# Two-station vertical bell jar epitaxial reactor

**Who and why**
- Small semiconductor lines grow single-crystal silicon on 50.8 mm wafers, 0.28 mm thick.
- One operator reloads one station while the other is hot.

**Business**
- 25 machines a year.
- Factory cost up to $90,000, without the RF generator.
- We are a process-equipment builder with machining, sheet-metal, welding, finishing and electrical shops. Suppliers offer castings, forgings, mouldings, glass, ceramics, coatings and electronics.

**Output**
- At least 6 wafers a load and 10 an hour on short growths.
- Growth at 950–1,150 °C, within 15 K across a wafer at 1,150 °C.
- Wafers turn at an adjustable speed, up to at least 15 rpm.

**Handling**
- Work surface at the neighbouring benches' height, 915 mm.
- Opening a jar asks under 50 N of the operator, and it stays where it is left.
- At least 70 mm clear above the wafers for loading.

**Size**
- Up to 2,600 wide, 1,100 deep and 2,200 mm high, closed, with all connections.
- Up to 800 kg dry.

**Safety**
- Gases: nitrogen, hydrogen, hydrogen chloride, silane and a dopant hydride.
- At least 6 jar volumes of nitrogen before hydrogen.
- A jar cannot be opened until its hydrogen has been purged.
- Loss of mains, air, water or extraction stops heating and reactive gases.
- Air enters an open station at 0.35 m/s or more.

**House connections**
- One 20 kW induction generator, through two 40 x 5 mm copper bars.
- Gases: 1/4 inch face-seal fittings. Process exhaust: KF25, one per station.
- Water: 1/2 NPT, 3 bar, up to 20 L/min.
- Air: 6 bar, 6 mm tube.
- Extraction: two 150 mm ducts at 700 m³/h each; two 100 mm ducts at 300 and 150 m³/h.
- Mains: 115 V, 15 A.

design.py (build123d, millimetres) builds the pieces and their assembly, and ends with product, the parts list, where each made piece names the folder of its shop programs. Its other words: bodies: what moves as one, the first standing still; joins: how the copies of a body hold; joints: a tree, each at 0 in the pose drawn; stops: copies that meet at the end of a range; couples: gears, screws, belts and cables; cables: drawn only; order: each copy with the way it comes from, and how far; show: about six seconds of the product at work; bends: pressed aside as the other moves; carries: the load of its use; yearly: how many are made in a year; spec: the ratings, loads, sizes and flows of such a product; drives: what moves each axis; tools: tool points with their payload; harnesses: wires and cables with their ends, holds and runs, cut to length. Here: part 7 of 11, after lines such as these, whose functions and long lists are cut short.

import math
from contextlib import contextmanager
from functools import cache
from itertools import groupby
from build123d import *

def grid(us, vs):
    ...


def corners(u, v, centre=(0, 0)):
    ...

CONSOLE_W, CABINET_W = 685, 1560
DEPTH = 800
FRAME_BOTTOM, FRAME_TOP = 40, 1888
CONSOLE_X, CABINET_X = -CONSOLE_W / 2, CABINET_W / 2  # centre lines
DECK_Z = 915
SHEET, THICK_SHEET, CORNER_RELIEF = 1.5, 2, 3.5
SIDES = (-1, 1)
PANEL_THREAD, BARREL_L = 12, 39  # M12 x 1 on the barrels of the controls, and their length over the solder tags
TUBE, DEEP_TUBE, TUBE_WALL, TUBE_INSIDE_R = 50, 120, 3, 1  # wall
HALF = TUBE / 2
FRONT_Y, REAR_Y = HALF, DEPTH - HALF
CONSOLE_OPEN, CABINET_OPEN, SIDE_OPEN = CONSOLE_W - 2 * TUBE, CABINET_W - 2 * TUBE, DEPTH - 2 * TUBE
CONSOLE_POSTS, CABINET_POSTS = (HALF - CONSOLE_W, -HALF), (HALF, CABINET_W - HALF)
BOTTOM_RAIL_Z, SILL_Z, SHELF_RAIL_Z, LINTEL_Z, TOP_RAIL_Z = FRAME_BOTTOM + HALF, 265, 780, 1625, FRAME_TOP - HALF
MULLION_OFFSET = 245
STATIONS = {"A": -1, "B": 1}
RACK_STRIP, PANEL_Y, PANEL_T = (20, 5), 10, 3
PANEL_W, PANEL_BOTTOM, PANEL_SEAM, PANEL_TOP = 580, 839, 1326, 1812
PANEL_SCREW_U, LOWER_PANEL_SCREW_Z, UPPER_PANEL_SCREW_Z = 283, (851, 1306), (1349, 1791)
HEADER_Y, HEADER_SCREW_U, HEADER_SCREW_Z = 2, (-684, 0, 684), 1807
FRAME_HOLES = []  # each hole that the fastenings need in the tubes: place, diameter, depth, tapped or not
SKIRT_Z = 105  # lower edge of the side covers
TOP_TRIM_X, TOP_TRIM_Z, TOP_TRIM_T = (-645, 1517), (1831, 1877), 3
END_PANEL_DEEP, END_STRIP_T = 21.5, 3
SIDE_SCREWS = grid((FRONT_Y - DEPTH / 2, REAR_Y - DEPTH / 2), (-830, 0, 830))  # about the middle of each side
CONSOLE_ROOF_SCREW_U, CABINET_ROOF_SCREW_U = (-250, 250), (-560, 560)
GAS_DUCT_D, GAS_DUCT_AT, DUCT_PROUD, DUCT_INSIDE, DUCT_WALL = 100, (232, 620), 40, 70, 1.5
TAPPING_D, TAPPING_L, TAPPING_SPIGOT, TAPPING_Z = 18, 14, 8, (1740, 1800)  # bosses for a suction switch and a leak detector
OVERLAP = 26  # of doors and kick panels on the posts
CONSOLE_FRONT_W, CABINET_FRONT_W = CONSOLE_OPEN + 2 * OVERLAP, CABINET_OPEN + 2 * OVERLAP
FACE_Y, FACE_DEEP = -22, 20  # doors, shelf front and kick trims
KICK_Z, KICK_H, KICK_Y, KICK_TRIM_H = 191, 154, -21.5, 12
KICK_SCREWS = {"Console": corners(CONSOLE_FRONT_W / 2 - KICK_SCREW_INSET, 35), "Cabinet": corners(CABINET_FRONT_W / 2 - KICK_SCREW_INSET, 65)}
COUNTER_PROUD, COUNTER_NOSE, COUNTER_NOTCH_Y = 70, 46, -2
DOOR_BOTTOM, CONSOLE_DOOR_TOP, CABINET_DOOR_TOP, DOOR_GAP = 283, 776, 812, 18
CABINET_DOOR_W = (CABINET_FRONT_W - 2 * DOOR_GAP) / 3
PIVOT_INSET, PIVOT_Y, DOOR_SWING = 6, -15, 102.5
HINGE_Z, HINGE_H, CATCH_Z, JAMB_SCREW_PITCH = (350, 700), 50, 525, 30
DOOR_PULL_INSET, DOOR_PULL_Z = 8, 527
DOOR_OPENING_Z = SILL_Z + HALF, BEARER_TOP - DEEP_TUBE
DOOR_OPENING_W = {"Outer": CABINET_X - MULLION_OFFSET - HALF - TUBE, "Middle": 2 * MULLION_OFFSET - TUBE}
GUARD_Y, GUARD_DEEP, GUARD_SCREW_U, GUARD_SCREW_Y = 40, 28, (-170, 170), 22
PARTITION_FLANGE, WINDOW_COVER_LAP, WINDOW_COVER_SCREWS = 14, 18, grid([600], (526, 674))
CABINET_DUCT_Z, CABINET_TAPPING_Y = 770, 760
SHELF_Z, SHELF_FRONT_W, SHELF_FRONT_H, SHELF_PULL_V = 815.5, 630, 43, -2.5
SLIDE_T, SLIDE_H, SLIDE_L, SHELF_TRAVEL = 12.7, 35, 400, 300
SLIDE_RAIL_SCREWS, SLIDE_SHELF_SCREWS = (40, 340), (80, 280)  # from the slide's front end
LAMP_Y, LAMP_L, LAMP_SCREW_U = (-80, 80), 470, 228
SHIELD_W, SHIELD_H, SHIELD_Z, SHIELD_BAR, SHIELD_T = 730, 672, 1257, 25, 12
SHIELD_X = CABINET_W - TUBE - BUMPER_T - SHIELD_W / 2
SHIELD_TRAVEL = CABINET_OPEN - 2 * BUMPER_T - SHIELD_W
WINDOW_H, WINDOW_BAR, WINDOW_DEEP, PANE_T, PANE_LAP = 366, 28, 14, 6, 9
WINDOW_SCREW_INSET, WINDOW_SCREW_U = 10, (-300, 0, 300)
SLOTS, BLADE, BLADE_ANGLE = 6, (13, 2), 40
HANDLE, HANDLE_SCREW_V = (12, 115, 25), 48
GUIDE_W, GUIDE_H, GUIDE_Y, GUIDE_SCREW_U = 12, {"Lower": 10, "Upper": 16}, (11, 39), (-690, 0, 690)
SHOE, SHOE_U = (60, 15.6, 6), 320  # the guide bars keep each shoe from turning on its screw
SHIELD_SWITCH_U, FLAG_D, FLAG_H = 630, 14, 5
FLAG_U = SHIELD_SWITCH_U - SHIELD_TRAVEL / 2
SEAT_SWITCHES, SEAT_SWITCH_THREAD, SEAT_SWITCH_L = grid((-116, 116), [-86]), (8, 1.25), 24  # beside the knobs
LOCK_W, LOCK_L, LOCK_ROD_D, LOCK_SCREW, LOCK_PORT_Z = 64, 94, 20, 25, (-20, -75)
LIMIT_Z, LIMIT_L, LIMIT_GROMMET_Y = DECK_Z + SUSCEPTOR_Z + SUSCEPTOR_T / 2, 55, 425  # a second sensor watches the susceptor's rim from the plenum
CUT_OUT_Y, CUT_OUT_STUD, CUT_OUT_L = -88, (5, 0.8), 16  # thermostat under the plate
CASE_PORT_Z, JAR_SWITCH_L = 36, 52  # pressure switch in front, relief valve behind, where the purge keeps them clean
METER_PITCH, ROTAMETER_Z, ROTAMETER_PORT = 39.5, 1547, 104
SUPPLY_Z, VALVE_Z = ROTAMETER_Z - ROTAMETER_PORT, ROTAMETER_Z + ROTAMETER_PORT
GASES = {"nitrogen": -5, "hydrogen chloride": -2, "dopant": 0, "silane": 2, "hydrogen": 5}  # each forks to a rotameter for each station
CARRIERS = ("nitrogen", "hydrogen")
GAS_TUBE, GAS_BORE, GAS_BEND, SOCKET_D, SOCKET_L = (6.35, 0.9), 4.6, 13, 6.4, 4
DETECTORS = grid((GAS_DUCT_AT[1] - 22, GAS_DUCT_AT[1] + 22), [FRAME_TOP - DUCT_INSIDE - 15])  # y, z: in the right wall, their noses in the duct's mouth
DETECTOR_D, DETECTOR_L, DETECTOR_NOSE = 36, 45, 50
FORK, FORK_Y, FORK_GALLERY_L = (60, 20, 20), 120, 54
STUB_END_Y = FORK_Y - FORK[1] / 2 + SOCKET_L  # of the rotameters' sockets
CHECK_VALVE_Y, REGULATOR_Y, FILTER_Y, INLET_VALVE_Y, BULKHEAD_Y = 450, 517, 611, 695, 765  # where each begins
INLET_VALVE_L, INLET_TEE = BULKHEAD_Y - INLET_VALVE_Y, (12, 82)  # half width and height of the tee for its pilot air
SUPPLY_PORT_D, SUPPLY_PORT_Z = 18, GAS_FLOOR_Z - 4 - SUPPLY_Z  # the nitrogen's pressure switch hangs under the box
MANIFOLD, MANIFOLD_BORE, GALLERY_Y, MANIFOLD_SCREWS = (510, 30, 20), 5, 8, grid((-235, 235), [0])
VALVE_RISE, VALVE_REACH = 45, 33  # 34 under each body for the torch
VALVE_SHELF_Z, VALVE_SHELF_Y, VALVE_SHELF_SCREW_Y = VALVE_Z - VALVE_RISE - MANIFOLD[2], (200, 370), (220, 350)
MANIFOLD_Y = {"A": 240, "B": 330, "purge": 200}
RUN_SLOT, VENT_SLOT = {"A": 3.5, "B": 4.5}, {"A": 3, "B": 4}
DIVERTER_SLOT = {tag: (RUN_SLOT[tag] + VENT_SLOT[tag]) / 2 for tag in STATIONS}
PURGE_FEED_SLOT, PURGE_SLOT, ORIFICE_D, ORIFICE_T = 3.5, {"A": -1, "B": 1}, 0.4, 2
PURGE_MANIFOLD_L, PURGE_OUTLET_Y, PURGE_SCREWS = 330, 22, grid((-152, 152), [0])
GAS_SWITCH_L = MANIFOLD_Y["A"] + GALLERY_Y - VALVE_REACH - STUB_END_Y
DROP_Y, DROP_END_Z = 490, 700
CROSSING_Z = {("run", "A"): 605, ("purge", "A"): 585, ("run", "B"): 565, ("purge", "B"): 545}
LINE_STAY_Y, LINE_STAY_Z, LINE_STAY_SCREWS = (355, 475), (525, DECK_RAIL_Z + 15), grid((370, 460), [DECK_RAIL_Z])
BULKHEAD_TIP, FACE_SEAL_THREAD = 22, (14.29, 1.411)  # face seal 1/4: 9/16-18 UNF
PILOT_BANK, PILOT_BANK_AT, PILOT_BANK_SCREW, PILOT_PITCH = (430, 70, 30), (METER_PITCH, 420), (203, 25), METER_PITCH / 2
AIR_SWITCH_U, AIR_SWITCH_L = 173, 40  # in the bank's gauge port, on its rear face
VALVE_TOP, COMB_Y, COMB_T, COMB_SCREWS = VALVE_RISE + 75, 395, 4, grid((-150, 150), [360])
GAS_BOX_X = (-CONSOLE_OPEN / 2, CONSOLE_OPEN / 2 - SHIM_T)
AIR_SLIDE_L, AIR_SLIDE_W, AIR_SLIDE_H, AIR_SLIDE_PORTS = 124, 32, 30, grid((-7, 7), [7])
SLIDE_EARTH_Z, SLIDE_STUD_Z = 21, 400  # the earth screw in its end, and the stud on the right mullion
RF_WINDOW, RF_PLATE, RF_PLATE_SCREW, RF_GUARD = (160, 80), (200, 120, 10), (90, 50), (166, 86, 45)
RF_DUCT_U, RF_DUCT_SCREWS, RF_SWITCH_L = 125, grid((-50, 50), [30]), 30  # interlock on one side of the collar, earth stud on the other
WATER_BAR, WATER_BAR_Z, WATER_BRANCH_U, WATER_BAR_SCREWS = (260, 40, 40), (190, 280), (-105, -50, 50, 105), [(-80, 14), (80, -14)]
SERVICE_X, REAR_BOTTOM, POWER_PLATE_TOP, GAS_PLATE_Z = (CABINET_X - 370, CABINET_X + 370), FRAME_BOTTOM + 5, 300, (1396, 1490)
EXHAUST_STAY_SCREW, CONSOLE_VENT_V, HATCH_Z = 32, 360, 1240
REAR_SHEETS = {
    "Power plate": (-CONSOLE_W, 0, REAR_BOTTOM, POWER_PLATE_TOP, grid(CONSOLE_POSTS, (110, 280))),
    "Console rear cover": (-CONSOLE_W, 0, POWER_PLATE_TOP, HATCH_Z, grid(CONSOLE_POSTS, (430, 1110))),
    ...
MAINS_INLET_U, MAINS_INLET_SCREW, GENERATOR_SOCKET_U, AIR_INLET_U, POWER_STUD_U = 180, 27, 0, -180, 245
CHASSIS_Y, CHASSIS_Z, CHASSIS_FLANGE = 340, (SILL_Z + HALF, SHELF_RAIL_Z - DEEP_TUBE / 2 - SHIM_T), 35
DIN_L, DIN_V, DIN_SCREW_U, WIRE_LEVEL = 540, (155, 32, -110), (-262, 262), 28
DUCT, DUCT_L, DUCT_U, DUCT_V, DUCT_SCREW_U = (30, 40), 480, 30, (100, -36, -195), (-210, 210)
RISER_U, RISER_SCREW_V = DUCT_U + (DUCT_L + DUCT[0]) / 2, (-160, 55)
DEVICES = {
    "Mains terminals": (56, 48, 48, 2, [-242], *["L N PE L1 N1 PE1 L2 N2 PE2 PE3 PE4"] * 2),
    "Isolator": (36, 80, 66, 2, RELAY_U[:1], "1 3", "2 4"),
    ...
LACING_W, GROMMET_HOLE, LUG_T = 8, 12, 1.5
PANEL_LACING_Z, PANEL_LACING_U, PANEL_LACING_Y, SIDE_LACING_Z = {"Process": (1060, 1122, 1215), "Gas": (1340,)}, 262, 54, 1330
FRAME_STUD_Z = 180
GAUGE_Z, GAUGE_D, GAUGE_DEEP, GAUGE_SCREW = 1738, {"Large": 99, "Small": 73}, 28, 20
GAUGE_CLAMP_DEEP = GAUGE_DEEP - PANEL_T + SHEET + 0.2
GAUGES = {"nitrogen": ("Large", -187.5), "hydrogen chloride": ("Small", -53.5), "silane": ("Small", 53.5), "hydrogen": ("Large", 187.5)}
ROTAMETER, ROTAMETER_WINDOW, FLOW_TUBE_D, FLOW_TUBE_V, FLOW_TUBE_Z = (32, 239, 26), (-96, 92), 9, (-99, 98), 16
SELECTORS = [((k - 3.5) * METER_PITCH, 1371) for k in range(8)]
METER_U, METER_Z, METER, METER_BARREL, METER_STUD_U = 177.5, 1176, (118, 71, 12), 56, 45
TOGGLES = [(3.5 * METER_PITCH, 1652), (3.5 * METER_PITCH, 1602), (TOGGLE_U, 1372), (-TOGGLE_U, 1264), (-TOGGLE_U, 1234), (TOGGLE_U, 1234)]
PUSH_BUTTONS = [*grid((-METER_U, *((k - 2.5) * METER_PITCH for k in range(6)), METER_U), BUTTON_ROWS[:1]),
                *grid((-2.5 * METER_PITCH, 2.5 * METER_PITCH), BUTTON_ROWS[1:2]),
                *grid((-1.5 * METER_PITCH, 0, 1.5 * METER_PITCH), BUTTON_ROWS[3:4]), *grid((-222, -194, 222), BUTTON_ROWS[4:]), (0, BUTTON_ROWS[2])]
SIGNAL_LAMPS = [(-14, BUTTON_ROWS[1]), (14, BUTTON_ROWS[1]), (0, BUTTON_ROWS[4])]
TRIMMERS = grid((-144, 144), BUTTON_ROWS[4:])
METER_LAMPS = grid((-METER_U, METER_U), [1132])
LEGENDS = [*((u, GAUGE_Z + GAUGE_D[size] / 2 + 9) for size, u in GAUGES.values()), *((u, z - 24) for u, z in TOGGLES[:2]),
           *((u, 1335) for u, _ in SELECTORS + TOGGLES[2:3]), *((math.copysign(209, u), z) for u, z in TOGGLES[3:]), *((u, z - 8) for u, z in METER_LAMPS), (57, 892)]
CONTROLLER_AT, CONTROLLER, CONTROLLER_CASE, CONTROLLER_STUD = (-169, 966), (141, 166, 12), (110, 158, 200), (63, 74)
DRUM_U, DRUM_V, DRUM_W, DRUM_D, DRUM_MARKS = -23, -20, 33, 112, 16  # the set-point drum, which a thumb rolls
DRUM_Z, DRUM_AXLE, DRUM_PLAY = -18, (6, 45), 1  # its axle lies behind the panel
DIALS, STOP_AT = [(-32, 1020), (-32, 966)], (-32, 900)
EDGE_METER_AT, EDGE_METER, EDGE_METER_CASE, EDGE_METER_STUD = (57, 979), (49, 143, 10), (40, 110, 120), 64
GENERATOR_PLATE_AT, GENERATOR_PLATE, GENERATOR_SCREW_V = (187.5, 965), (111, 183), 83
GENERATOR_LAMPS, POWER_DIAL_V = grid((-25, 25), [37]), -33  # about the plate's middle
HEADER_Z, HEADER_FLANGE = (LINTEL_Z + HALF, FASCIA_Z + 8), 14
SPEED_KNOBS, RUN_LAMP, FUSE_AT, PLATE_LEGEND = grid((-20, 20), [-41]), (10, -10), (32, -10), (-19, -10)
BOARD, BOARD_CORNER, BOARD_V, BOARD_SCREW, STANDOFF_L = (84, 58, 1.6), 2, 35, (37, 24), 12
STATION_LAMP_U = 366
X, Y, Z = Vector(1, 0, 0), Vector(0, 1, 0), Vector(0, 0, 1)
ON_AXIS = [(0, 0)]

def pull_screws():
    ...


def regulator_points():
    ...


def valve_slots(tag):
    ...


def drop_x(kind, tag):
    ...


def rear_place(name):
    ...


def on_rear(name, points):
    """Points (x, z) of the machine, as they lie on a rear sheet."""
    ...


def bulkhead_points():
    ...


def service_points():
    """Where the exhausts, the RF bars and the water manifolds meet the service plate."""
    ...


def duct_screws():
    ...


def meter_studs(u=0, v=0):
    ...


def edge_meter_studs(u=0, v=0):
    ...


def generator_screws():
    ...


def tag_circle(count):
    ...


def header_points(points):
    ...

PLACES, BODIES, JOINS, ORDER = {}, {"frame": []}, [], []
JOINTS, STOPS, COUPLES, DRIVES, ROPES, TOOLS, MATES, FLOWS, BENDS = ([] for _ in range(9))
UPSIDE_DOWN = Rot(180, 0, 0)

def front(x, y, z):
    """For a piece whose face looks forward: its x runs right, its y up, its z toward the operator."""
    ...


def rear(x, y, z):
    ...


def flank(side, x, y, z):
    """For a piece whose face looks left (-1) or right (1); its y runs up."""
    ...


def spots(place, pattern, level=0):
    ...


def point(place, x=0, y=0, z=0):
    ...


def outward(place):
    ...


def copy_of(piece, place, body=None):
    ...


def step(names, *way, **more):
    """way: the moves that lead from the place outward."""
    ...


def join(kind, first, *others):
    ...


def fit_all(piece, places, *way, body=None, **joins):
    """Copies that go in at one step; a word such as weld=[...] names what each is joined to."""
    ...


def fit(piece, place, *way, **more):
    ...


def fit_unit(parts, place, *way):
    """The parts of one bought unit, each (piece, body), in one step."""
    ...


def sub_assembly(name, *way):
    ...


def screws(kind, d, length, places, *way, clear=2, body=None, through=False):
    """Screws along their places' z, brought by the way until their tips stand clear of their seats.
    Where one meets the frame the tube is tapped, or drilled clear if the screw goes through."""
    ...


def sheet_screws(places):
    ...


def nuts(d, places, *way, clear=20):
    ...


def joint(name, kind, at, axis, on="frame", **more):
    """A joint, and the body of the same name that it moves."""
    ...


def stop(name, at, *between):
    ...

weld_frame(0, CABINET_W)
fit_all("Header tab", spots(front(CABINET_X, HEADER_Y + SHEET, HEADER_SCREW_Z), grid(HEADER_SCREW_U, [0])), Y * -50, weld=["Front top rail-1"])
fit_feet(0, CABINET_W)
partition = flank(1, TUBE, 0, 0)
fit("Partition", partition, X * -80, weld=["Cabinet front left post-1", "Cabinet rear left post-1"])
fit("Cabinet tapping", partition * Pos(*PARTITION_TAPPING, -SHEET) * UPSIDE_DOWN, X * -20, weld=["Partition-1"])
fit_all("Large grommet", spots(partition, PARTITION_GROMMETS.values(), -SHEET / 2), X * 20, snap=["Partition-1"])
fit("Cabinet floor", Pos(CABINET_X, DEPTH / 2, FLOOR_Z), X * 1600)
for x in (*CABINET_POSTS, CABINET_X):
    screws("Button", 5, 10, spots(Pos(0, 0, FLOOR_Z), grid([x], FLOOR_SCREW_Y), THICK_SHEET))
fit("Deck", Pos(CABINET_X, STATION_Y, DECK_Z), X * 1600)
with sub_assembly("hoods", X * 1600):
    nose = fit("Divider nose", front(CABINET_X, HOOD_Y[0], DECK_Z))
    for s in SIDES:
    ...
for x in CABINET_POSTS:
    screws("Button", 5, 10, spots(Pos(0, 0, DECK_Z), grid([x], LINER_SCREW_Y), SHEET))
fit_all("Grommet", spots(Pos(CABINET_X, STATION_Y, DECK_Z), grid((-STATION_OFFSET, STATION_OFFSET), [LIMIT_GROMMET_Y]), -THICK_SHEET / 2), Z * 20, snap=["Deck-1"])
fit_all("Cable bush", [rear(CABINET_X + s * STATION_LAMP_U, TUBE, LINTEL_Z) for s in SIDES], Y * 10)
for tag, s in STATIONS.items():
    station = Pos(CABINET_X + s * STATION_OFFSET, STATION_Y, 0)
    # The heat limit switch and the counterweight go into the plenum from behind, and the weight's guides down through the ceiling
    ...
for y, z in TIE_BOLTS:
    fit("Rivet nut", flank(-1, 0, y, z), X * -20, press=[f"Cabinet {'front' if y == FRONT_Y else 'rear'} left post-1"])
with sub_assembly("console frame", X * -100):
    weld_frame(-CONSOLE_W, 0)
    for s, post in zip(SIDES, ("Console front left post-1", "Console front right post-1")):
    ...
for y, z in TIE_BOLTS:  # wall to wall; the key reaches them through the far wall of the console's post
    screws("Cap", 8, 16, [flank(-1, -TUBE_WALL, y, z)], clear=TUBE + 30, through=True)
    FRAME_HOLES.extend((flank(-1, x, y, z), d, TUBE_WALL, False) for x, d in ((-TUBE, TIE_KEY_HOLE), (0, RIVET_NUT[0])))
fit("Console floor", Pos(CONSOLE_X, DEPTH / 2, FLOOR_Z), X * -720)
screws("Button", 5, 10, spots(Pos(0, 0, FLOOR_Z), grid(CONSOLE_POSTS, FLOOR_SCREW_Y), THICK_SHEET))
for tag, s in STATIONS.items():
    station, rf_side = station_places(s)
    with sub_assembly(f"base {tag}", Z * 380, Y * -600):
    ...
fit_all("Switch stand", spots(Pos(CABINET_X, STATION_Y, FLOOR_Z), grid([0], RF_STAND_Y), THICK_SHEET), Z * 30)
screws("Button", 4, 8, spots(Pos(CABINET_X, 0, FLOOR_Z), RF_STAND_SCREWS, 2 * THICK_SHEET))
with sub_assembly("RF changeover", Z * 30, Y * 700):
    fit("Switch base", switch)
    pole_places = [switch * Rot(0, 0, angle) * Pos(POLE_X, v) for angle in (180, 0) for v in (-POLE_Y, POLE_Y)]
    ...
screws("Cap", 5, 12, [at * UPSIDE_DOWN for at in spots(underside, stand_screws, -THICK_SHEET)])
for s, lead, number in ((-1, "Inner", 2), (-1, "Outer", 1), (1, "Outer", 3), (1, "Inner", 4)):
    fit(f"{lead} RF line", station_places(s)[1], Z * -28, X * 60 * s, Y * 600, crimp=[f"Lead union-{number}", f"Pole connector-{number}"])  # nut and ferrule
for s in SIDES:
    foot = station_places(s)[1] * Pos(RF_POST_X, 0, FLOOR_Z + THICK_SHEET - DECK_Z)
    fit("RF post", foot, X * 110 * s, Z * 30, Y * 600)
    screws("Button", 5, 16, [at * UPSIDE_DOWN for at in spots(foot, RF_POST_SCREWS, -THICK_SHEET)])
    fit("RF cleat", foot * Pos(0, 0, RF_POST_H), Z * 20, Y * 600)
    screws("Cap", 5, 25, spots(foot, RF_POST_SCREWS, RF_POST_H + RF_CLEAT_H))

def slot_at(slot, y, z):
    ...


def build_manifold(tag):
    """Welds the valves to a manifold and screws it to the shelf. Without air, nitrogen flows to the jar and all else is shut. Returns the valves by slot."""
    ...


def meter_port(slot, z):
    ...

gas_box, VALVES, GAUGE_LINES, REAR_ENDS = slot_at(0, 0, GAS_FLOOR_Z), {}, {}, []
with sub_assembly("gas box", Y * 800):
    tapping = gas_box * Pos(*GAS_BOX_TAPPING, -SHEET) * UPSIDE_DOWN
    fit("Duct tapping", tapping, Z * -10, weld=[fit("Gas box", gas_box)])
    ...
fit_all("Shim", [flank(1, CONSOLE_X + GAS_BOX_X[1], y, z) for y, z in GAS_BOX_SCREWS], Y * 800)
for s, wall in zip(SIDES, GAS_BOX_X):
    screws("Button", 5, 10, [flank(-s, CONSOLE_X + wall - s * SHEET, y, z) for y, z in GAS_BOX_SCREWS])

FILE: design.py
for gas, slot in GASES.items():
    fork_at, mouth = slot_at(slot, FORK_Y, SUPPLY_Z), -1 if gas == "hydrogen" else 1
    with sub_assembly(f"{gas} line", Z * 70, Y * 40, Z * 45, Y * 550, Z * -40, Y * 260):
        fork = fit("Fork block" if mouth > 0 else "Hydrogen fork", fork_at)
        if gas in CARRIERS:
            fit(f"{gas.capitalize()} feed", fork_at, X * 10 * mouth, weld=[fork, purge_bar])
        else:
            fit("Weld plug", fork_at * flank(1, FORK[0] / 2 - SOCKET_L, 0, 0), X * 10, weld=[fork])
        if gas in GAUGES:
            GAUGE_LINES[gas] = fit(f"{gas.capitalize()} gauge line", fork_at, Z * 10, weld=[fork])
        else:
            fit("Weld plug", fork_at * Pos(0, 0, FORK[2] / 2 - SOCKET_L), Z * 10, weld=[fork])
        for s in SIDES:
            fit("Meter connector", meter_port(slot + s / 2, SUPPLY_Z), Y * -10, weld=[fork])
        supply = fit("Supply tube", slot_at(slot, FORK_Y + FORK[1] / 2 - SOCKET_L, SUPPLY_Z), Y * 10, weld=[fork])
        fit("Check valve", slot_at(slot, CHECK_VALVE_Y, SUPPLY_Z), Y * 20, crimp=[supply])  # nut and ferrule
        for piece, y in (("Regulator", REGULATOR_Y), ("Gas filter", FILTER_Y), ("Inlet gland" if gas == "nitrogen" else "Inlet valve", INLET_VALVE_Y)):
            last = fit(piece, slot_at(slot, y, SUPPLY_Z), Y * 20)
        REAR_ENDS.append(last)
fit_all("Regulator nut", [at * UPSIDE_DOWN for at in spots(gas_box, regulator_points(), -SHEET)], Z * -70)
fit("Supply switch", PLACES["Inlet gland"][0] * Pos(0, INLET_VALVE_L / 2, SUPPLY_PORT_Z) * UPSIDE_DOWN, Z * -20)

DROPS = {}
for tag, slot in PURGE_SLOT.items():
    socket = purge_at * Pos(slot * METER_PITCH, PURGE_OUTLET_Y, MANIFOLD[2] + VALVE_RISE)
    with sub_assembly(f"purge drop {tag}", Y * (SOCKET_L + ORIFICE_T + 1), Z * 1200):
        DROPS["purge", tag] = fit("Purge drop", socket, weld=[VALVES["purge"][slot]])
        fit("Purge orifice", socket * front(0, 0, 0), Y * -10, weld=[DROPS["purge", tag]])
with sub_assembly("valve shelf", Z * 350):
    fit("Valve shelf", slot_at(0, 0, VALVE_SHELF_Z))
    fit("Hose comb", slot_at(0, 0, VALVE_SHELF_Z), Z * 20)
    sheet_screws(spots(slot_at(0, 0, VALVE_SHELF_Z), COMB_SCREWS, COMB_T))
    VALVES |= {tag: build_manifold(tag) for tag in STATIONS}
for s, wall in zip(SIDES, GAS_BOX_X):
    sheet_screws([flank(-s, CONSOLE_X + wall - s * (SHEET + THICK_SHEET), y, VALVE_SHELF_Z - 20) for y in VALVE_SHELF_SCREW_Y])
for tag in STATIONS:
    for gas, slot in zip(GASES, valve_slots(tag)):
        last, start, from_the_front = VALVES[tag][slot], slot_at(slot, STUB_END_Y, VALVE_Z), Y * -320
        if gas not in CARRIERS:
            held = {"weld": [fit(f"Meter tube {tag}", start, from_the_front, weld=[last])]}
        else:
            if tag == "B":
                last = fit("Carrier tube", start * Pos(0, GAS_SWITCH_L), from_the_front, weld=[last])
            held = {"crimp": [fit(f"{gas.capitalize()} switch", start, from_the_front, crimp=[last])]}  # nut and ferrule, tightened from above
        fit("Meter connector", meter_port(slot, VALVE_Z), from_the_front, **held)
    run, vent = (slot_at(slots[tag], MANIFOLD_Y[tag] + VALVE_REACH, VALVE_Z) for slots in (RUN_SLOT, VENT_SLOT))
    DROPS["run", tag] = fit(f"Run drop {tag}", run, Z * 1200, weld=[VALVES[tag][DIVERTER_SLOT[tag]]])
    REAR_ENDS.append(fit(f"Vent line {tag}", vent, Y * 800, weld=[VALVES[tag][DIVERTER_SLOT[tag]]]))
for piece, (y, z) in zip(("Hydrogen detector", "Toxic gas detector"), DETECTORS):
    detector_at = flank(1, CONSOLE_X + GAS_BOX_X[1], y, z)
    fit(piece, detector_at, X * 160, Z * 200)
    nuts(PANEL_THREAD, [detector_at * Pos(0, 0, -SHEET) * UPSIDE_DOWN], clear=55)

for number, (kind, tag) in enumerate(CROSSING_Z, 1):
    fit(f"{kind.capitalize()} line {tag}", Pos(drop_x(kind, tag), DROP_Y, DROP_END_Z), Y * 250, X * -1900, weld=[DROPS[kind, tag], f"Line connector-{number}"])
fit("Line stay", partition, Y * -130, X * 60, Z * -150, Y * -400)
screws("Button", 5, 10, spots(partition, LINE_STAY_SCREWS, COMB_T), X * 50, Z * -150, Y * -550)
fit("Partition cover", partition, X * 30, Y * 400)
sheet_screws(spots(partition, WINDOW_COVER_SCREWS, SHEET))
fit("Suction switch", PLACES["Cabinet tapping"][0] * Pos(0, 0, TAPPING_L), X * -30)


def screw_rear_sheet(name, place, t=SHEET):
    screws("Button", 5, 10, spots(place, on_rear(name, REAR_SHEETS[name][4]), t))


inlet_plate = rear_place("Gas inlet plate")
with sub_assembly("gas inlets", Y * 100):
    fit("Gas inlet plate", inlet_plate)
    bulkheads = spots(inlet_plate, bulkhead_points(), THICK_SHEET)
    for bulkhead, at, end in zip(fit_all("Gas bulkhead", bulkheads, Y * 70), bulkheads, REAR_ENDS):
        join("weld", bulkhead, end)
        MATES.append([bulkhead, "face seal 1/4 male", point(at, z=BULKHEAD_TIP), list(Y)])
    nuts(PANEL_THREAD, [at * UPSIDE_DOWN for at in spots(inlet_plate, bulkhead_points())], clear=70)
    fit_all("Bulkhead cap", [at * Pos(0, 0, BULKHEAD_TIP) for at in bulkheads], Y * 30)
screw_rear_sheet("Gas inlet plate", inlet_plate, THICK_SHEET)

# ---- Service plate, with the water manifolds and the RF window
service, (exhausts, rf_point, water_points) = rear_place("Service plate"), service_points()
with sub_assembly("service plate", Y * 200):
    sheet = fit("Service plate", service)
    for angle in (0, 180):
        fit("RF guard", service * Pos(*rf_point, THICK_SHEET) * Rot(0, 0, angle) * Pos(0, -RF_GUARD[1] / 2) * Rot(90, 0, 0), Y * 60, weld=[sheet])
    stud = service * Pos(*rf_point, THICK_SHEET) * Pos(RF_DUCT_U)  # for the strap of the generator's duct
    fit("Earth stud", stud, Y * 20, weld=[sheet])
    nuts(6, [stud * Pos(0, 0, 3 + LUG_T)])
    duct, tapping = fit("Cabinet duct", rear(CABINET_X, DEPTH, CABINET_DUCT_Z), Y * 100, weld=[sheet]), flank(1, CABINET_X + GAS_DUCT_D / 2, CABINET_TAPPING_Y, CABINET_DUCT_Z)
    fit("Cabinet tapping", tapping, X * 10, weld=[duct])
    fit("Duct detector", tapping * Pos(0, 0, TAPPING_L), X * 60)
    fit("RF window", service * Pos(*rf_point), Y * -20)
    screws("Button", 5, 12, spots(service, corners(*RF_PLATE_SCREW, rf_point), THICK_SHEET))
    interlock = service * Pos(*rf_point) * Pos(-RF_DUCT_U)
    fit("RF duct switch", interlock, Y * -30)
    nuts(PANEL_THREAD, [interlock * Pos(0, 0, THICK_SHEET)])
    for at, branch in zip(spots(service, water_points), ("Hose barb", "Flow switch")):
        MATES.append([fit("Water manifold", at, Y * -50), "1/2 NPT"])
        screws("Button", 5, 10, spots(at, WATER_BAR_SCREWS, THICK_SHEET))
        fit("Pipe plug", at * flank(1, WATER_BAR[0] / 2, 0, -WATER_BAR[2] / 2), X * -20)
        fit_all(branch, [port * UPSIDE_DOWN for port in spots(at, grid(WATER_BRANCH_U, [0]), -WATER_BAR[2])], Y * -20)
screw_rear_sheet("Service plate", service, THICK_SHEET)
stays = spots(service, exhausts, THICK_SHEET)
fit_all("Exhaust stay", stays, Z * -60)
screws("Button", 4, 8, [at for stay in stays for at in spots(stay, grid((-EXHAUST_STAY_SCREW, EXHAUST_STAY_SCREW), [0]), THICK_SHEET)])

# ---- Relay chassis, slid in from the console's side
chassis = front(CONSOLE_X, CHASSIS_Y, sum(CHASSIS_Z) / 2)
with sub_assembly("relay chassis", X * -750):
    fit("Chassis plate", chassis)
    rails = fit_all("Mounting rail", spots(chassis, grid([0], DIN_V)), Y * -50)
    ducts = fit_all("Wire duct", spots(chassis, grid([DUCT_U], DUCT_V)), Y * -50)
    riser = fit("Riser duct", chassis * Pos(RISER_U), Y * -60)
    screws("Button", 4, 8, spots(chassis, grid(DIN_SCREW_U, DIN_V), 1) + spots(chassis, duct_screws(), 2), clear=60)
fit_all("Shim", [Pos(x, CHASSIS_Y + CHASSIS_FLANGE - 12, CHASSIS_Z[1]) * Rot(0, 0, 90) for x in CONSOLE_POSTS], Y * 60)
for z, s in zip(CHASSIS_Z, (1, -1)):
    screws("Button", 5, 10, [Pos(x, CHASSIS_Y + CHASSIS_FLANGE - 12, z + s * THICK_SHEET) * Rot(90 - 90 * s, 0, 0) for x in CONSOLE_POSTS])
for piece, (*_, row, along, _, _) in DEVICES.items():
    for batch in [[u] for u in along] if piece == "Terminal strip" else [along]:
        fit_all(piece, spots(chassis, grid(batch, [DIN_V[row]])), Y * -400, snap=[rails[row]])
for duct, at in zip(ducts, PLACES["Wire duct"]):
    fit("Duct cover", at * Pos(0, 0, DUCT[1]), Y * -400, snap=[duct])
fit("Riser cover", chassis * Pos(RISER_U, 0, DUCT[1]), Y * -130, X * -60, Y * -300, snap=[riser])
for x, post in ((CONSOLE_POSTS[0], "Console rear left post-1"), (CABINET_POSTS[0], "Cabinet rear left post-1")):
    fit("Earth stud", front(x, DEPTH - TUBE, FRAME_STUD_Z), Y * -20, weld=[post])
nuts(6, [at * Pos(0, 0, 3 + LUG_T) for at in PLACES["Earth stud"][1:]])

power = rear_place("Power plate")
with sub_assembly("power plate", Y * 100):
    stud = front(CONSOLE_X - POWER_STUD_U, DEPTH, FRAME_STUD_Z)
    fit("Earth stud", stud, Y * -20, weld=[fit("Power plate", power)])
    nuts(6, [stud * Pos(0, 0, 3 + LUG_T)])
    inlet_screws = grid([MAINS_INLET_U], (-MAINS_INLET_SCREW, MAINS_INLET_SCREW))
    fit("Mains inlet", power * Pos(MAINS_INLET_U, 0, THICK_SHEET), Y * 60)
    screws("Button", 4, 10, spots(power, inlet_screws, THICK_SHEET + 3))
    for piece, u in (("Generator socket", GENERATOR_SOCKET_U), ("Air inlet", AIR_INLET_U)):
        fit(piece, power * Pos(u, 0, THICK_SHEET), Y * 40)
        nuts(PANEL_THREAD, [power * Pos(u, 0) * UPSIDE_DOWN], clear=40)
screw_rear_sheet("Power plate", power, THICK_SHEET)
stud = rear(CABINET_X + MULLION_OFFSET, TUBE, SLIDE_STUD_Z)
fit("Earth stud", stud, Y * 20, weld=["Mullion-2"])
nuts(6, [stud * Pos(0, 0, 3 + LUG_T)])

# ---- Control panels: dressed on the bench, then offered up from the front
def nuts_behind(d, places, grip=PANEL_T):
    nuts(d, [at * Pos(0, 0, -grip) * UPSIDE_DOWN for at in places], clear=50)


def fit_instrument(name, place):
    case, dial, hand, glass = fit_unit([(f"{name} {part}", None) for part in ("case", "dial", "pointer", "glass")], place, Y * -60)
    join("glue", case, dial, glass)
    join("press", hand, case)


def fit_knob(name, piece, place, swing, grip=PANEL_T, knob=None, snaps_into=None):
    """A switch or potentiometer; its detent or friction keeps the setting."""
    unit = fit_unit([(piece, None), (knob or f"{piece} knob", name)], place, Y * -50)
    if snaps_into:
        join("snap", unit[0], snaps_into)
    else:
        nuts_behind(PANEL_THREAD, [place], grip)
    joint(name, "hinge", point(place), Y, range=swing, holds_by=unit)


panel = front(CONSOLE_X, PANEL_Y, 0)
with sub_assembly("gas control panel", Y * -120):
    sheet = fit("Gas control panel", panel * Pos(0, PANEL_SEAM))
    fit_all("Panel lacing bar", spots(panel, grid([0], PANEL_LACING_Z["Gas"]), -PANEL_T), Y * 20, weld=[sheet])
    fit_all("Legend plate", spots(panel, [p for p in LEGENDS if p[1] > PANEL_SEAM]), Y * -10, glue=[sheet])
    for gas, (size, u) in GAUGES.items():
        at = panel * Pos(u, GAUGE_Z)
        fit_instrument(f"{size} gauge", at)
        behind = at * Pos(0, 0, -PANEL_T - GAUGE_CLAMP_DEEP) * UPSIDE_DOWN
        fit(f"{size} gauge clamp", behind, Y * 60)
        screws("Button", 4, 10, spots(behind, grid((-GAUGE_SCREW, GAUGE_SCREW), [0])))
        fit("Gauge connector", at * Pos(0, 0, -GAUGE_DEEP - 10), Y * 20, crimp=[GAUGE_LINES[gas]])  # nut and ferrule, tightened from above
    for number, at in enumerate(spots(panel, SELECTORS), 1):
        fit_knob(f"selector {number}", "Selector switch", at, [-45, 45], knob="Light selector knob" if number in (3, 8) else "Selector knob", snaps_into=sheet)
    fit_all("Toggle switch", spots(panel, TOGGLES[:3]), Y * -30, snap=[sheet])
screws("Button", 5, 10, spots(panel, grid((-PANEL_SCREW_U, PANEL_SCREW_U), UPPER_PANEL_SCREW_Z)))
for gas, tag in grid(GASES, STATIONS):
    at, needle = meter_port(GASES[gas] + STATIONS[tag] / 2, ROTAMETER_Z), f"{gas} needle {tag}"
    knob_at = at * Pos(0, ROTAMETER_PORT, ROTAMETER[2] + 6)
    unit = [copy_of(piece, at) for piece in ("Rotameter", "Rotameter tube")] + [copy_of("Needle knob", knob_at, needle)]
    step(unit, Y * -60)
    join("glue", unit[1], unit[0])
    joint(needle, "hinge", point(knob_at), -Y, range=[0, 3600], holds_by=[unit[0], unit[-1]])

with sub_assembly("process control panel", Y * -250):
    sheet = fit("Process control panel", panel * Pos(0, PANEL_BOTTOM))
    fit_all("Panel lacing bar", spots(panel, grid([0], PANEL_LACING_Z["Process"]), -PANEL_T), Y * 20, weld=[sheet])
    fit_all("Legend plate", spots(panel, [p for p in LEGENDS if p[1] < PANEL_SEAM]), Y * -10, glue=[sheet])
    fit_all("Push button", spots(panel, PUSH_BUTTONS), Y * -50, snap=[sheet])
    fit_all("Panel lamp", spots(panel, SIGNAL_LAMPS), Y * -50, snap=[sheet])
    fit("Stop button", panel * Pos(*STOP_AT), Y * -50)
    nuts_behind(PANEL_THREAD, PLACES["Stop button"])
    fit_all("Toggle switch", spots(panel, TOGGLES[3:]), Y * -30, snap=[sheet])
    fit_all("Meter lamp", spots(panel, METER_LAMPS), Y * -30, snap=[sheet])
    for (tag, s), trimmer, dial in zip(STATIONS.items(), spots(panel, TRIMMERS), spots(panel, DIALS)):
        meter = panel * Pos(s * METER_U, METER_Z)
        fit_instrument("Meter", meter)
        nuts_behind(4, spots(meter, meter_studs()))
        fit_knob(f"emissivity {tag}", "Trimmer", trimmer, [-135, 135])
        fit_knob(f"growth time {tag}", "Counting dial", dial, [0, 3600])
    controller, deviation, remote = spots(panel, (CONTROLLER_AT, EDGE_METER_AT, GENERATOR_PLATE_AT))
    plate = fit("Generator plate", remote, Y * -20)
    screws("Button", 4, 10, spots(remote, generator_screws(), THICK_SHEET))
    for at in spots(remote, GENERATOR_LAMPS, THICK_SHEET):
        join("snap", fit_unit([("Generator lamp", None), ("Generator lamp lens", None)], at, Y * -50)[0], plate)
    fit_knob("RF power", "Power control", remote * Pos(0, POWER_DIAL_V, THICK_SHEET), [-135, 135], PANEL_T + THICK_SHEET)
    fit("Deviation meter", deviation, Y * -140)
    nuts_behind(4, spots(deviation, edge_meter_studs()))
    axle = controller * Pos(DRUM_U, DRUM_V, DRUM_Z)
    unit = [copy_of(f"Controller {part}", controller) for part in ("case", "window", "drum surround", "scale")] + [copy_of("Controller drum", axle, "set point")]
    step(unit, Y * -220)
    joint("set point", "hinge", point(axle), X, range=[-150, 150], holds_by=[unit[0], unit[-1]])  # the friction of its slide-wire keeps the setting
    nuts_behind(4, spots(controller, corners(*CONTROLLER_STUD)))
screws("Button", 5, 10, spots(panel, grid((-PANEL_SCREW_U, PANEL_SCREW_U), LOWER_PANEL_SCREW_Z)))

# ---- Lintel and header
station_lamps = [front(CABINET_X + s * STATION_LAMP_U, 0, LINTEL_Z) for s in SIDES]
shield_switches = [Pos(CABINET_X + s * SHIELD_SWITCH_U, FRONT_Y + 3, LINTEL_Z + HALF + 10) for s in SIDES]
FRAME_HOLES.extend((at, PANEL_THREAD, TUBE + 10, True) for at in station_lamps + shield_switches)
fit_all("Signal lamp", station_lamps, Y * -50)
fit_all("Shield switch", shield_switches, Z * 70)
header = front(CABINET_X, HEADER_Y, HEADER_Z[0])
with sub_assembly("header", Y * -80):
    sheet = fit("Header", header)
    for tag, at in zip(STATIONS, spots(header, header_points(ON_AXIS))):
        board, grip = at * Pos(0, BOARD_V) * UPSIDE_DOWN, SHEET + THICK_SHEET
        fit_all("Board standoff", spots(board, corners(*BOARD_SCREW)), Y * -20, press=[sheet])
        plate = fit("Rotation plate", at, Y * -20)
        fit("Legend plate", at * Pos(*PLATE_LEGEND, THICK_SHEET), Y * -10, glue=[plate])
        for name, knob in zip(("speed", "torque limit"), spots(at, SPEED_KNOBS, THICK_SHEET)):
            fit_knob(f"{name} {tag}", "Speed control", knob, [-135, 135], grip)
        for piece, spot in zip(("Run lamp", "Fuse holder"), spots(at, (RUN_LAMP, FUSE_AT), THICK_SHEET)):
            fit(piece, spot, Y * -50, snap=[plate])
        fit("Speed board", board * Pos(0, 0, STANDOFF_L), Y * 50)
        screws("Button", 3, 6, spots(board, corners(*BOARD_SCREW), STANDOFF_L + BOARD[2]))
fit_all("Header fastener", spots(header, grid(HEADER_SCREW_U, [HEADER_SCREW_Z - HEADER_Z[0]])), Y * -20)

# ---- Counter and sliding shield; the front guide bars go on last and shut the shield in
def fit_guide_bars(y):
    for level, at in (("Lower", Pos(CABINET_X, y, DECK_Z)), ("Upper", Pos(CABINET_X, y, LINTEL_Z - HALF) * UPSIDE_DOWN)):
        fit(f"{level} guide bar", at, Y * -130)
        screws("Countersunk", 4, 20, spots(at, grid(GUIDE_SCREW_U, [0]), GUIDE_H[level]))


def round_about(place, w, h, angles):
    """Places on the edges of a rectangle, each with its y pointing outward: 0 is the top, 90 the left."""
    return [place * Rot(0, 0, angle) * Pos(0, (w if angle % 180 else h) / 2) for angle in angles]


with sub_assembly("counter", Y * -80):
    counter = fit("Counter", Pos(CABINET_X, 0, DECK_Z))
    for s in SIDES:  # TIG, ground flush
        middle = CABINET_X + s * CABINET_FRONT_W / 2, (COUNTER_NOTCH_Y + THICK_SHEET - COUNTER_PROUD) / 2, DECK_Z - COUNTER_NOSE / 2
        fit("Counter end", flank(s, *middle), X * 20 * s, weld=[counter])
fit_guide_bars(GUIDE_Y[1])
bumpers = [fit("Bumper", flank(-s, CABINET_X + s * CABINET_OPEN / 2, FRONT_Y, SHIELD_Z), X * -20 * s, snap=[f"Cabinet front {hand} post-1"])
           for s, hand in zip(SIDES, ("left", "right"))]
FRAME_HOLES.extend((at, 4, TUBE_WALL, False) for at in PLACES["Bumper"])
shield = front(SHIELD_X, FRONT_Y - SHIELD_T / 2, SHIELD_Z)
with sub_assembly("sliding shield", Y * -150):
    rail_places = round_about(shield, SHIELD_W, SHIELD_H, (0, 180))
    top_rail = fit("Shield rail", rail_places[0], body="shield")
    stiles = fit_all("Shield stile", round_about(shield, SHIELD_W, SHIELD_H, (90, 270)), Y * -30, body="shield", weld=[top_rail])  # TIG
    fit("Shield rail", rail_places[1], Y * -30, body="shield", weld=stiles)
    transoms, uprights = round_about(shield, SHIELD_W, WINDOW_H, (0, 180)), round_about(shield, SHIELD_W, WINDOW_H, (90, 270))
    fit_all("Shield transom", transoms, Y * -30, body="shield", weld=stiles)
    slat_pitch = (SHIELD_H / 2 - SHIELD_BAR - WINDOW_H / 2) / SLOTS
    slats = [shield * Pos(0, s * (WINDOW_H / 2 + k * slat_pitch), -SHIELD_T / 2) * Rot(-BLADE_ANGLE, 0, 0) for s, k in grid(SIDES, range(1, SLOTS))]
    fit_all("Louvre slat", slats, Y * -30, body="shield", weld=stiles)
    fit("Window pane", shield, Y * -30, body="shield", glue=stiles)  # bedded in silicone
    fit_all("Window rail", transoms, Y * -30, body="shield")
    screws("Button", 4, 20, [at * UPSIDE_DOWN for bar in transoms for at in spots(bar, grid(WINDOW_SCREW_U, [-WINDOW_SCREW_INSET]), -SHIELD_T)], body="shield")
    fit_all("Window stile", uprights, Y * -30, body="shield")
    fit_all("Shield handle", [bar * Pos(0, -WINDOW_SCREW_INSET, WINDOW_DEEP) for bar in uprights], Y * -30, body="shield")
    handle_screws = grid((-HANDLE_SCREW_V, HANDLE_SCREW_V), [-WINDOW_SCREW_INSET])
    screws("Button", 4, 35, [at * UPSIDE_DOWN for bar in uprights for at in spots(bar, handle_screws, -SHIELD_T)], body="shield")
    for rail in rail_places:
        shoes = [rail * rear(s * SHOE_U, 0, -SHIELD_T / 2) for s in SIDES]
        fit_all("Shield shoe", shoes, outward(shoes[0]) * 20, body="shield")
        screws("Button", 4, 12, [shoe * Pos(0, 0, 3) for shoe in shoes], body="shield")
    flags = [rail_places[0] * rear(s * FLAG_U, 0, -SHIELD_T / 2) for s in SIDES]
    fit_all("Shield flag", flags, Z * 20, body="shield")
    screws("Countersunk", 4, 12, [at * Pos(0, 0, FLAG_H) for at in flags], body="shield")
fit_guide_bars(GUIDE_Y[0])
joint("shield", "slide", [SHIELD_X, FRONT_Y, DECK_Z + SHOE[2] / 2], X, range=[-SHIELD_TRAVEL, 0])
stop("shield", -SHIELD_TRAVEL, stiles[0], bumpers[0])
stop("shield", 0, stiles[1], bumpers[1])

# ---- Writing shelf
for s in SIDES:
    slide = Pos(CONSOLE_X + s * CONSOLE_OPEN / 2, TUBE, SHELF_Z) * Rot(0, 0 if s < 0 else 180, 0)
    track, runner = fit_unit([("Slide track", None), ("Slide runner", "shelf")], slide, Y * -480)
    screws("Button", 4, 8, [slide * flank(1, 1.5, y, 0) for y in SLIDE_RAIL_SCREWS], clear=20)
shelf_front = front(CONSOLE_X, FACE_Y, SHELF_Z)
with sub_assembly("writing shelf", Y * -480):
    shelf = fit("Writing shelf", Pos(CONSOLE_X, TUBE, SHELF_Z + SLIDE_H / 2), body="shelf")
    fit("Shelf front", shelf_front, Y * -30, body="shelf", weld=[shelf])
    fit("Pull", shelf_front * Pos(0, SHELF_PULL_V), Y * -20, body="shelf")
    screws("Button", 3, 8, [at * UPSIDE_DOWN for at in spots(shelf_front * Pos(0, SHELF_PULL_V), pull_screws(), -SHEET)], body="shelf")
for s in SIDES:
    screws("Button", 4, 8, [flank(-s, CONSOLE_X + s * (CONSOLE_OPEN / 2 - SLIDE_T - SHEET), TUBE + y, SHELF_Z) for y in SLIDE_SHELF_SCREWS], body="shelf")
joint("shelf", "slide", [CONSOLE_X, TUBE + SLIDE_L / 2, SHELF_Z], -Y, range=[0, SHELF_TRAVEL])
stop("shelf", 0, runner, track)
stop("shelf", SHELF_TRAVEL, runner, track)

# ---- Roofs and trims; the trims are bonded with acrylic tape
for piece, x, screw_u in (("Console", CONSOLE_X, CONSOLE_ROOF_SCREW_U), ("Cabinet", CABINET_X, CABINET_ROOF_SCREW_U)):
    with sub_assembly(f"{piece.lower()} roof", Z * 100):
        sheet = fit(f"{piece} roof", Pos(x, 0, FRAME_TOP))
        if piece == "Console":
            fit("Gas box duct", Pos(x) * Pos(*GAS_DUCT_AT, FRAME_TOP + SHEET), Z * 80, weld=[sheet])
    screws("Button", 5, 10, spots(Pos(x, 0, FRAME_TOP), grid(screw_u, (FRONT_Y, REAR_Y)), SHEET))
fit("Top trim", front(0, -2 * SHEET, TOP_TRIM_Z[0]), Y * -20, glue=["Console roof-1", "Cabinet roof-1"])
fit("Left corner trim", front(-CONSOLE_W, 0, SKIRT_Z), X * -70, glue=["Console front left post-1"])
fit("Right corner trim", front(CABINET_W, 0, SKIRT_Z), X * 70, glue=["Cabinet front right post-1"])

# ---- Kick panels: the cabinet's is screwed from the front, the console's from behind
for piece, x, width in (("Console", CONSOLE_X, CONSOLE_FRONT_W), ("Cabinet", CABINET_X, CABINET_FRONT_W)):
    kick = front(x, KICK_Y, KICK_Z)
    with sub_assembly(f"{piece.lower()} kick panel", Y * -50):
        sheet = fit(f"{piece} kick panel", kick)
        fit_all("Tapped spacer" if piece == "Console" else "Panel spacer", spots(kick, KICK_SCREWS[piece], KICK_Y), Y * 30, weld=[sheet])
        fit_all(f"{piece} kick trim", [front(x, FACE_Y, KICK_Z + s * (KICK_H + KICK_TRIM_H) / 2) for s in SIDES], Y * -30, glue=[sheet])
    if piece == "Console":
        screws("Cap", 5, 60, [at * UPSIDE_DOWN for at in spots(kick, KICK_SCREWS[piece], KICK_Y - TUBE)], through=True)
    else:
        screws("Button", 5, 30, spots(kick, KICK_SCREWS[piece]))


# ---- Lower doors
def hang_door(name, piece, x, width, top, hinge_side, catch_jamb_x):
    """hinge_side: -1 for hinges on the left. The catch sits on the other jamb."""
    face, hand = front(x, FACE_Y, (DOOR_BOTTOM + top) / 2), Rot(0, 0 if hinge_side < 0 else 180, 0)
    pivots = [Pos(x + hinge_side * (width / 2 - PIVOT_INSET), PIVOT_Y, z) * hand for z in HINGE_Z]
    catch_at = Pos(catch_jamb_x, FRONT_Y, CATCH_Z) * hand * Rot(0, 180, 0)
    catch = fit("Door catch", catch_at, Y * -60)
    screws("Button", 4, 10, [catch_at * flank(1, 3, 0, s * JAMB_SCREW_PITCH / 2) for s in SIDES], clear=20)
    with sub_assembly(name, Y * -80):
        door = fit(piece, face, body=name)
        for pivot in pivots:
            arm, leaf = fit_unit([("Hinge arm", None), ("Hinge leaf", name)], pivot, Y * 40)
            join("weld", leaf, door)
        if piece == "Console door":
            pull = front(x + width / 2 - DOOR_PULL_INSET, FACE_Y, DOOR_PULL_Z) * Rot(0, 0, 90)
            fit("Pull", pull, Y * -20, body=name)
            screws("Button", 3, 8, [at * UPSIDE_DOWN for at in spots(pull, pull_screws(), -SHEET)], body=name)
    screws("Button", 4, 10, [pivot * flank(1, OVERLAP - PIVOT_INSET + 3, FRONT_Y - PIVOT_Y, s * JAMB_SCREW_PITCH / 2) for pivot in pivots for s in SIDES], Y * 60)
    joint(name, "hinge", point(pivots[0]), Z * hinge_side, range=[0, DOOR_SWING], holds_by=[catch, door])
    stop(name, 0, door, catch)
    stop(name, DOOR_SWING, door, arm)


for s, hand in enumerate(("Left", "Middle", "Right"), -1):
    x = CABINET_X + s * (CABINET_OPEN - DOOR_OPENING_W["Outer"]) / 2
    fit(f"{hand} door guard", rear(x, GUARD_Y, sum(DOOR_OPENING_Z) / 2), Y * -120)
    for z, up in zip(DOOR_OPENING_Z, (1, -1)):
        screws("Button", 5, 10, [Pos(x + u, GUARD_SCREW_Y, z + up * SHEET) * Rot(90 - 90 * up, 0, 0) for u in GUARD_SCREW_U])
door_pitch = CABINET_DOOR_W + DOOR_GAP
hang_door("console door", "Console door", CONSOLE_X, CONSOLE_FRONT_W, CONSOLE_DOOR_TOP, -1, -TUBE)
hang_door("left door", "Cabinet door", CABINET_X - door_pitch, CABINET_DOOR_W, CABINET_DOOR_TOP, -1, CABINET_X - MULLION_OFFSET - HALF)
hang_door("middle door", "Cabinet door", CABINET_X, CABINET_DOOR_W, CABINET_DOOR_TOP, -1, CABINET_X + MULLION_OFFSET - HALF)
hang_door("right door", "Cabinet door", CABINET_X + door_pitch, CABINET_DOOR_W, CABINET_DOOR_TOP, 1, CABINET_X + MULLION_OFFSET + HALF)

# ---- Side and rear covers
left_side, right_side = (flank(s, x, DEPTH / 2, (SKIRT_Z + FRAME_TOP) / 2) for s, x in ((-1, -CONSOLE_W - END_PANEL_DEEP), (1, CABINET_W)))
with sub_assembly("end panel", X * -50):
    join("weld", fit("End panel", left_side), *fit_all("Panel spacer", spots(left_side, SIDE_SCREWS, -END_PANEL_DEEP), X * 30))
    fit("End panel strip", left_side * Pos((END_STRIP_T - DEPTH) / 2), X * 30, weld=["End panel-1"])
screws("Button", 5, 30, spots(left_side, SIDE_SCREWS))
fit("Side cover", right_side, X * 50)
screws("Button", 5, 10, spots(right_side, SIDE_SCREWS, SHEET))
for piece, shift in (("Console rear cover", 0), ("Regulator hatch", 0), ("Gas box cover", 0), ("Lower rear cover", 0), ("Lower rear cover", SERVICE_X[1]),
                     ("Upper rear cover", 0), ("Upper rear cover", CABINET_X)):
    fit(piece, Pos(shift) * rear_place(piece), Y * 60)
    screw_rear_sheet(piece, Pos(shift) * rear_place(piece))


# ======== Wiring
# ---- Where the wires meet each kind of part: how they end, the place whose z is their way out, and the terminals about it
def in_row(pins, pitch):
    return {pin: ((k - (len(pins.split()) - 1) / 2) * pitch, 0) for k, pin in enumerate(pins.split())}


def solder_tags(pins):
    return "solder", Pos(0, 0, -BARREL_L) * UPSIDE_DOWN, {pin: (u, -v) for pin, (u, v) in zip(pins.split(), tag_circle(len(pins.split())))}


TERMINALS = {
    **dict.fromkeys(("Panel lamp", "Signal lamp", "Run lamp", "Generator lamp"), solder_tags("+ -")),
    **dict.fromkeys(("Stop button", "Fuse holder"), solder_tags("1 2")),
    **dict.fromkeys(("Selector switch", "Trimmer", "Counting dial", "Power control", "Speed control"), solder_tags("1 2 3")),
    "Push button": solder_tags("C NO NC + -"),
    "Toggle switch": ("solder", Pos(0, 0, -18) * UPSIDE_DOWN, in_row("1 2", 8)),
    "Meter lamp": ("lead", Pos(0, 0, -18) * UPSIDE_DOWN, in_row("+ -", 2.5)),
    "Meter case": ("solder", Pos(0, 0, -44) * UPSIDE_DOWN, in_row("+ -", 26)),
    "Deviation meter": ("screw", Pos(0, 30, -EDGE_METER_CASE[2]) * UPSIDE_DOWN, in_row("+ -", 16)),
    "Controller case": ("screw", Pos(0, 50, -CONTROLLER_CASE[2]) * UPSIDE_DOWN, in_row("IN COM OUT RET D+ D-", 8)),
    "Controller mains": ("screw", Pos(0, -50, -CONTROLLER_CASE[2]) * UPSIDE_DOWN, in_row("L N PE", 8)),
    "Mains inlet": ("screw", Pos(0, 0, -42) * UPSIDE_DOWN, in_row("L N PE", 10)),
    "Hood lamp": ("spring", flank(1, LAMP_L / 2, 0, -11), in_row("L N PE", 5)),
    "Earth stud": ("ring M6", rear(0, 0, 3), {"1": (0, 0)}),
    "Generator socket": ("solder", Pos(0, 0, -18) * UPSIDE_DOWN, dict(zip("12345678", [*tag_circle(7), (0, 0)]))),
    "Shield switch": ("lead", Pos(), in_row("1 2", 2.5)),
    "Suction switch": ("spade 4.8", Pos(0, 0, 36), in_row("1 2", 12)),
    **dict.fromkeys(("Air switch", "Supply switch"), ("spade 4.8", Pos(0, 0, AIR_SWITCH_L), in_row("1 2", 12))),
    **dict.fromkeys(("Hydrogen detector", "Toxic gas detector", "Duct detector"), ("screw", Pos(0, 0, DETECTOR_L), in_row("+ - 1 2", 5))),
    **dict.fromkeys(("Nitrogen switch", "Hydrogen switch"), ("lead", Pos(0, GAS_SWITCH_L / 2, -20) * UPSIDE_DOWN, in_row("1 2", 2.5))),
    "Heat limit switch": ("lead", Pos(0, 0, -LIMIT_L) * UPSIDE_DOWN, in_row("+ - 1 2", 2)),
    "Seat switch": ("lead", Pos(0, 0, -SEAT_SWITCH_L) * UPSIDE_DOWN, in_row("1 2", 2.5)),
    "Jar switch": ("lead", Pos(0, 0, JAR_SWITCH_L), in_row("1 2", 2.5)),
    "RF duct switch": ("lead", Pos(0, 0, -RF_SWITCH_L) * UPSIDE_DOWN, in_row("1 2", 2.5)),
    "Plate cut-out": ("lead", Pos(0, 0, -CUT_OUT_L) * UPSIDE_DOWN, in_row("1 2", 2.5)),
    "Door catch": ("lead", rear(9, -8, 0), in_row("1 2", 2.5)),
    "Flow switch": ("lead", front(0, -24, 32), in_row("1 2", 2.5)),
    "Lock cylinder": ("lead", Pos(0, 20, -LOCK_L) * UPSIDE_DOWN, in_row("1 2", 2.5)),
    "Air slide": ("lead", flank(1, AIR_SLIDE_L / 2, 0, 7), in_row("A1 A2 B1 B2", 2.5)),
    "Gear motor": ("lead", Pos(0, 0, -105) * UPSIDE_DOWN, in_row("+ -", 3)),
    "Pyrometer": ("lead", Pos(0, 0, -70) * UPSIDE_DOWN, in_row("+ - METER SIGNAL EMISSIVITY", 1)),
    "Pilot valve bank": ("D-sub 25", front(PILOT_BANK[0] / 2 - 55, -PILOT_BANK[1] / 2 - 6, -PILOT_BANK[2] / 2), {}),
}
TERMINAL_L = {"solder": 1, "screw": 2, "spring": 2, "ferrule": 5, "ring M4": 11, "ring M6": 11, "spade 4.8": 12, "D-sub 25": 34, "D-sub 62": 34, "Micro-Fit 3": 8, "Mini-Fit 2x2": 11}
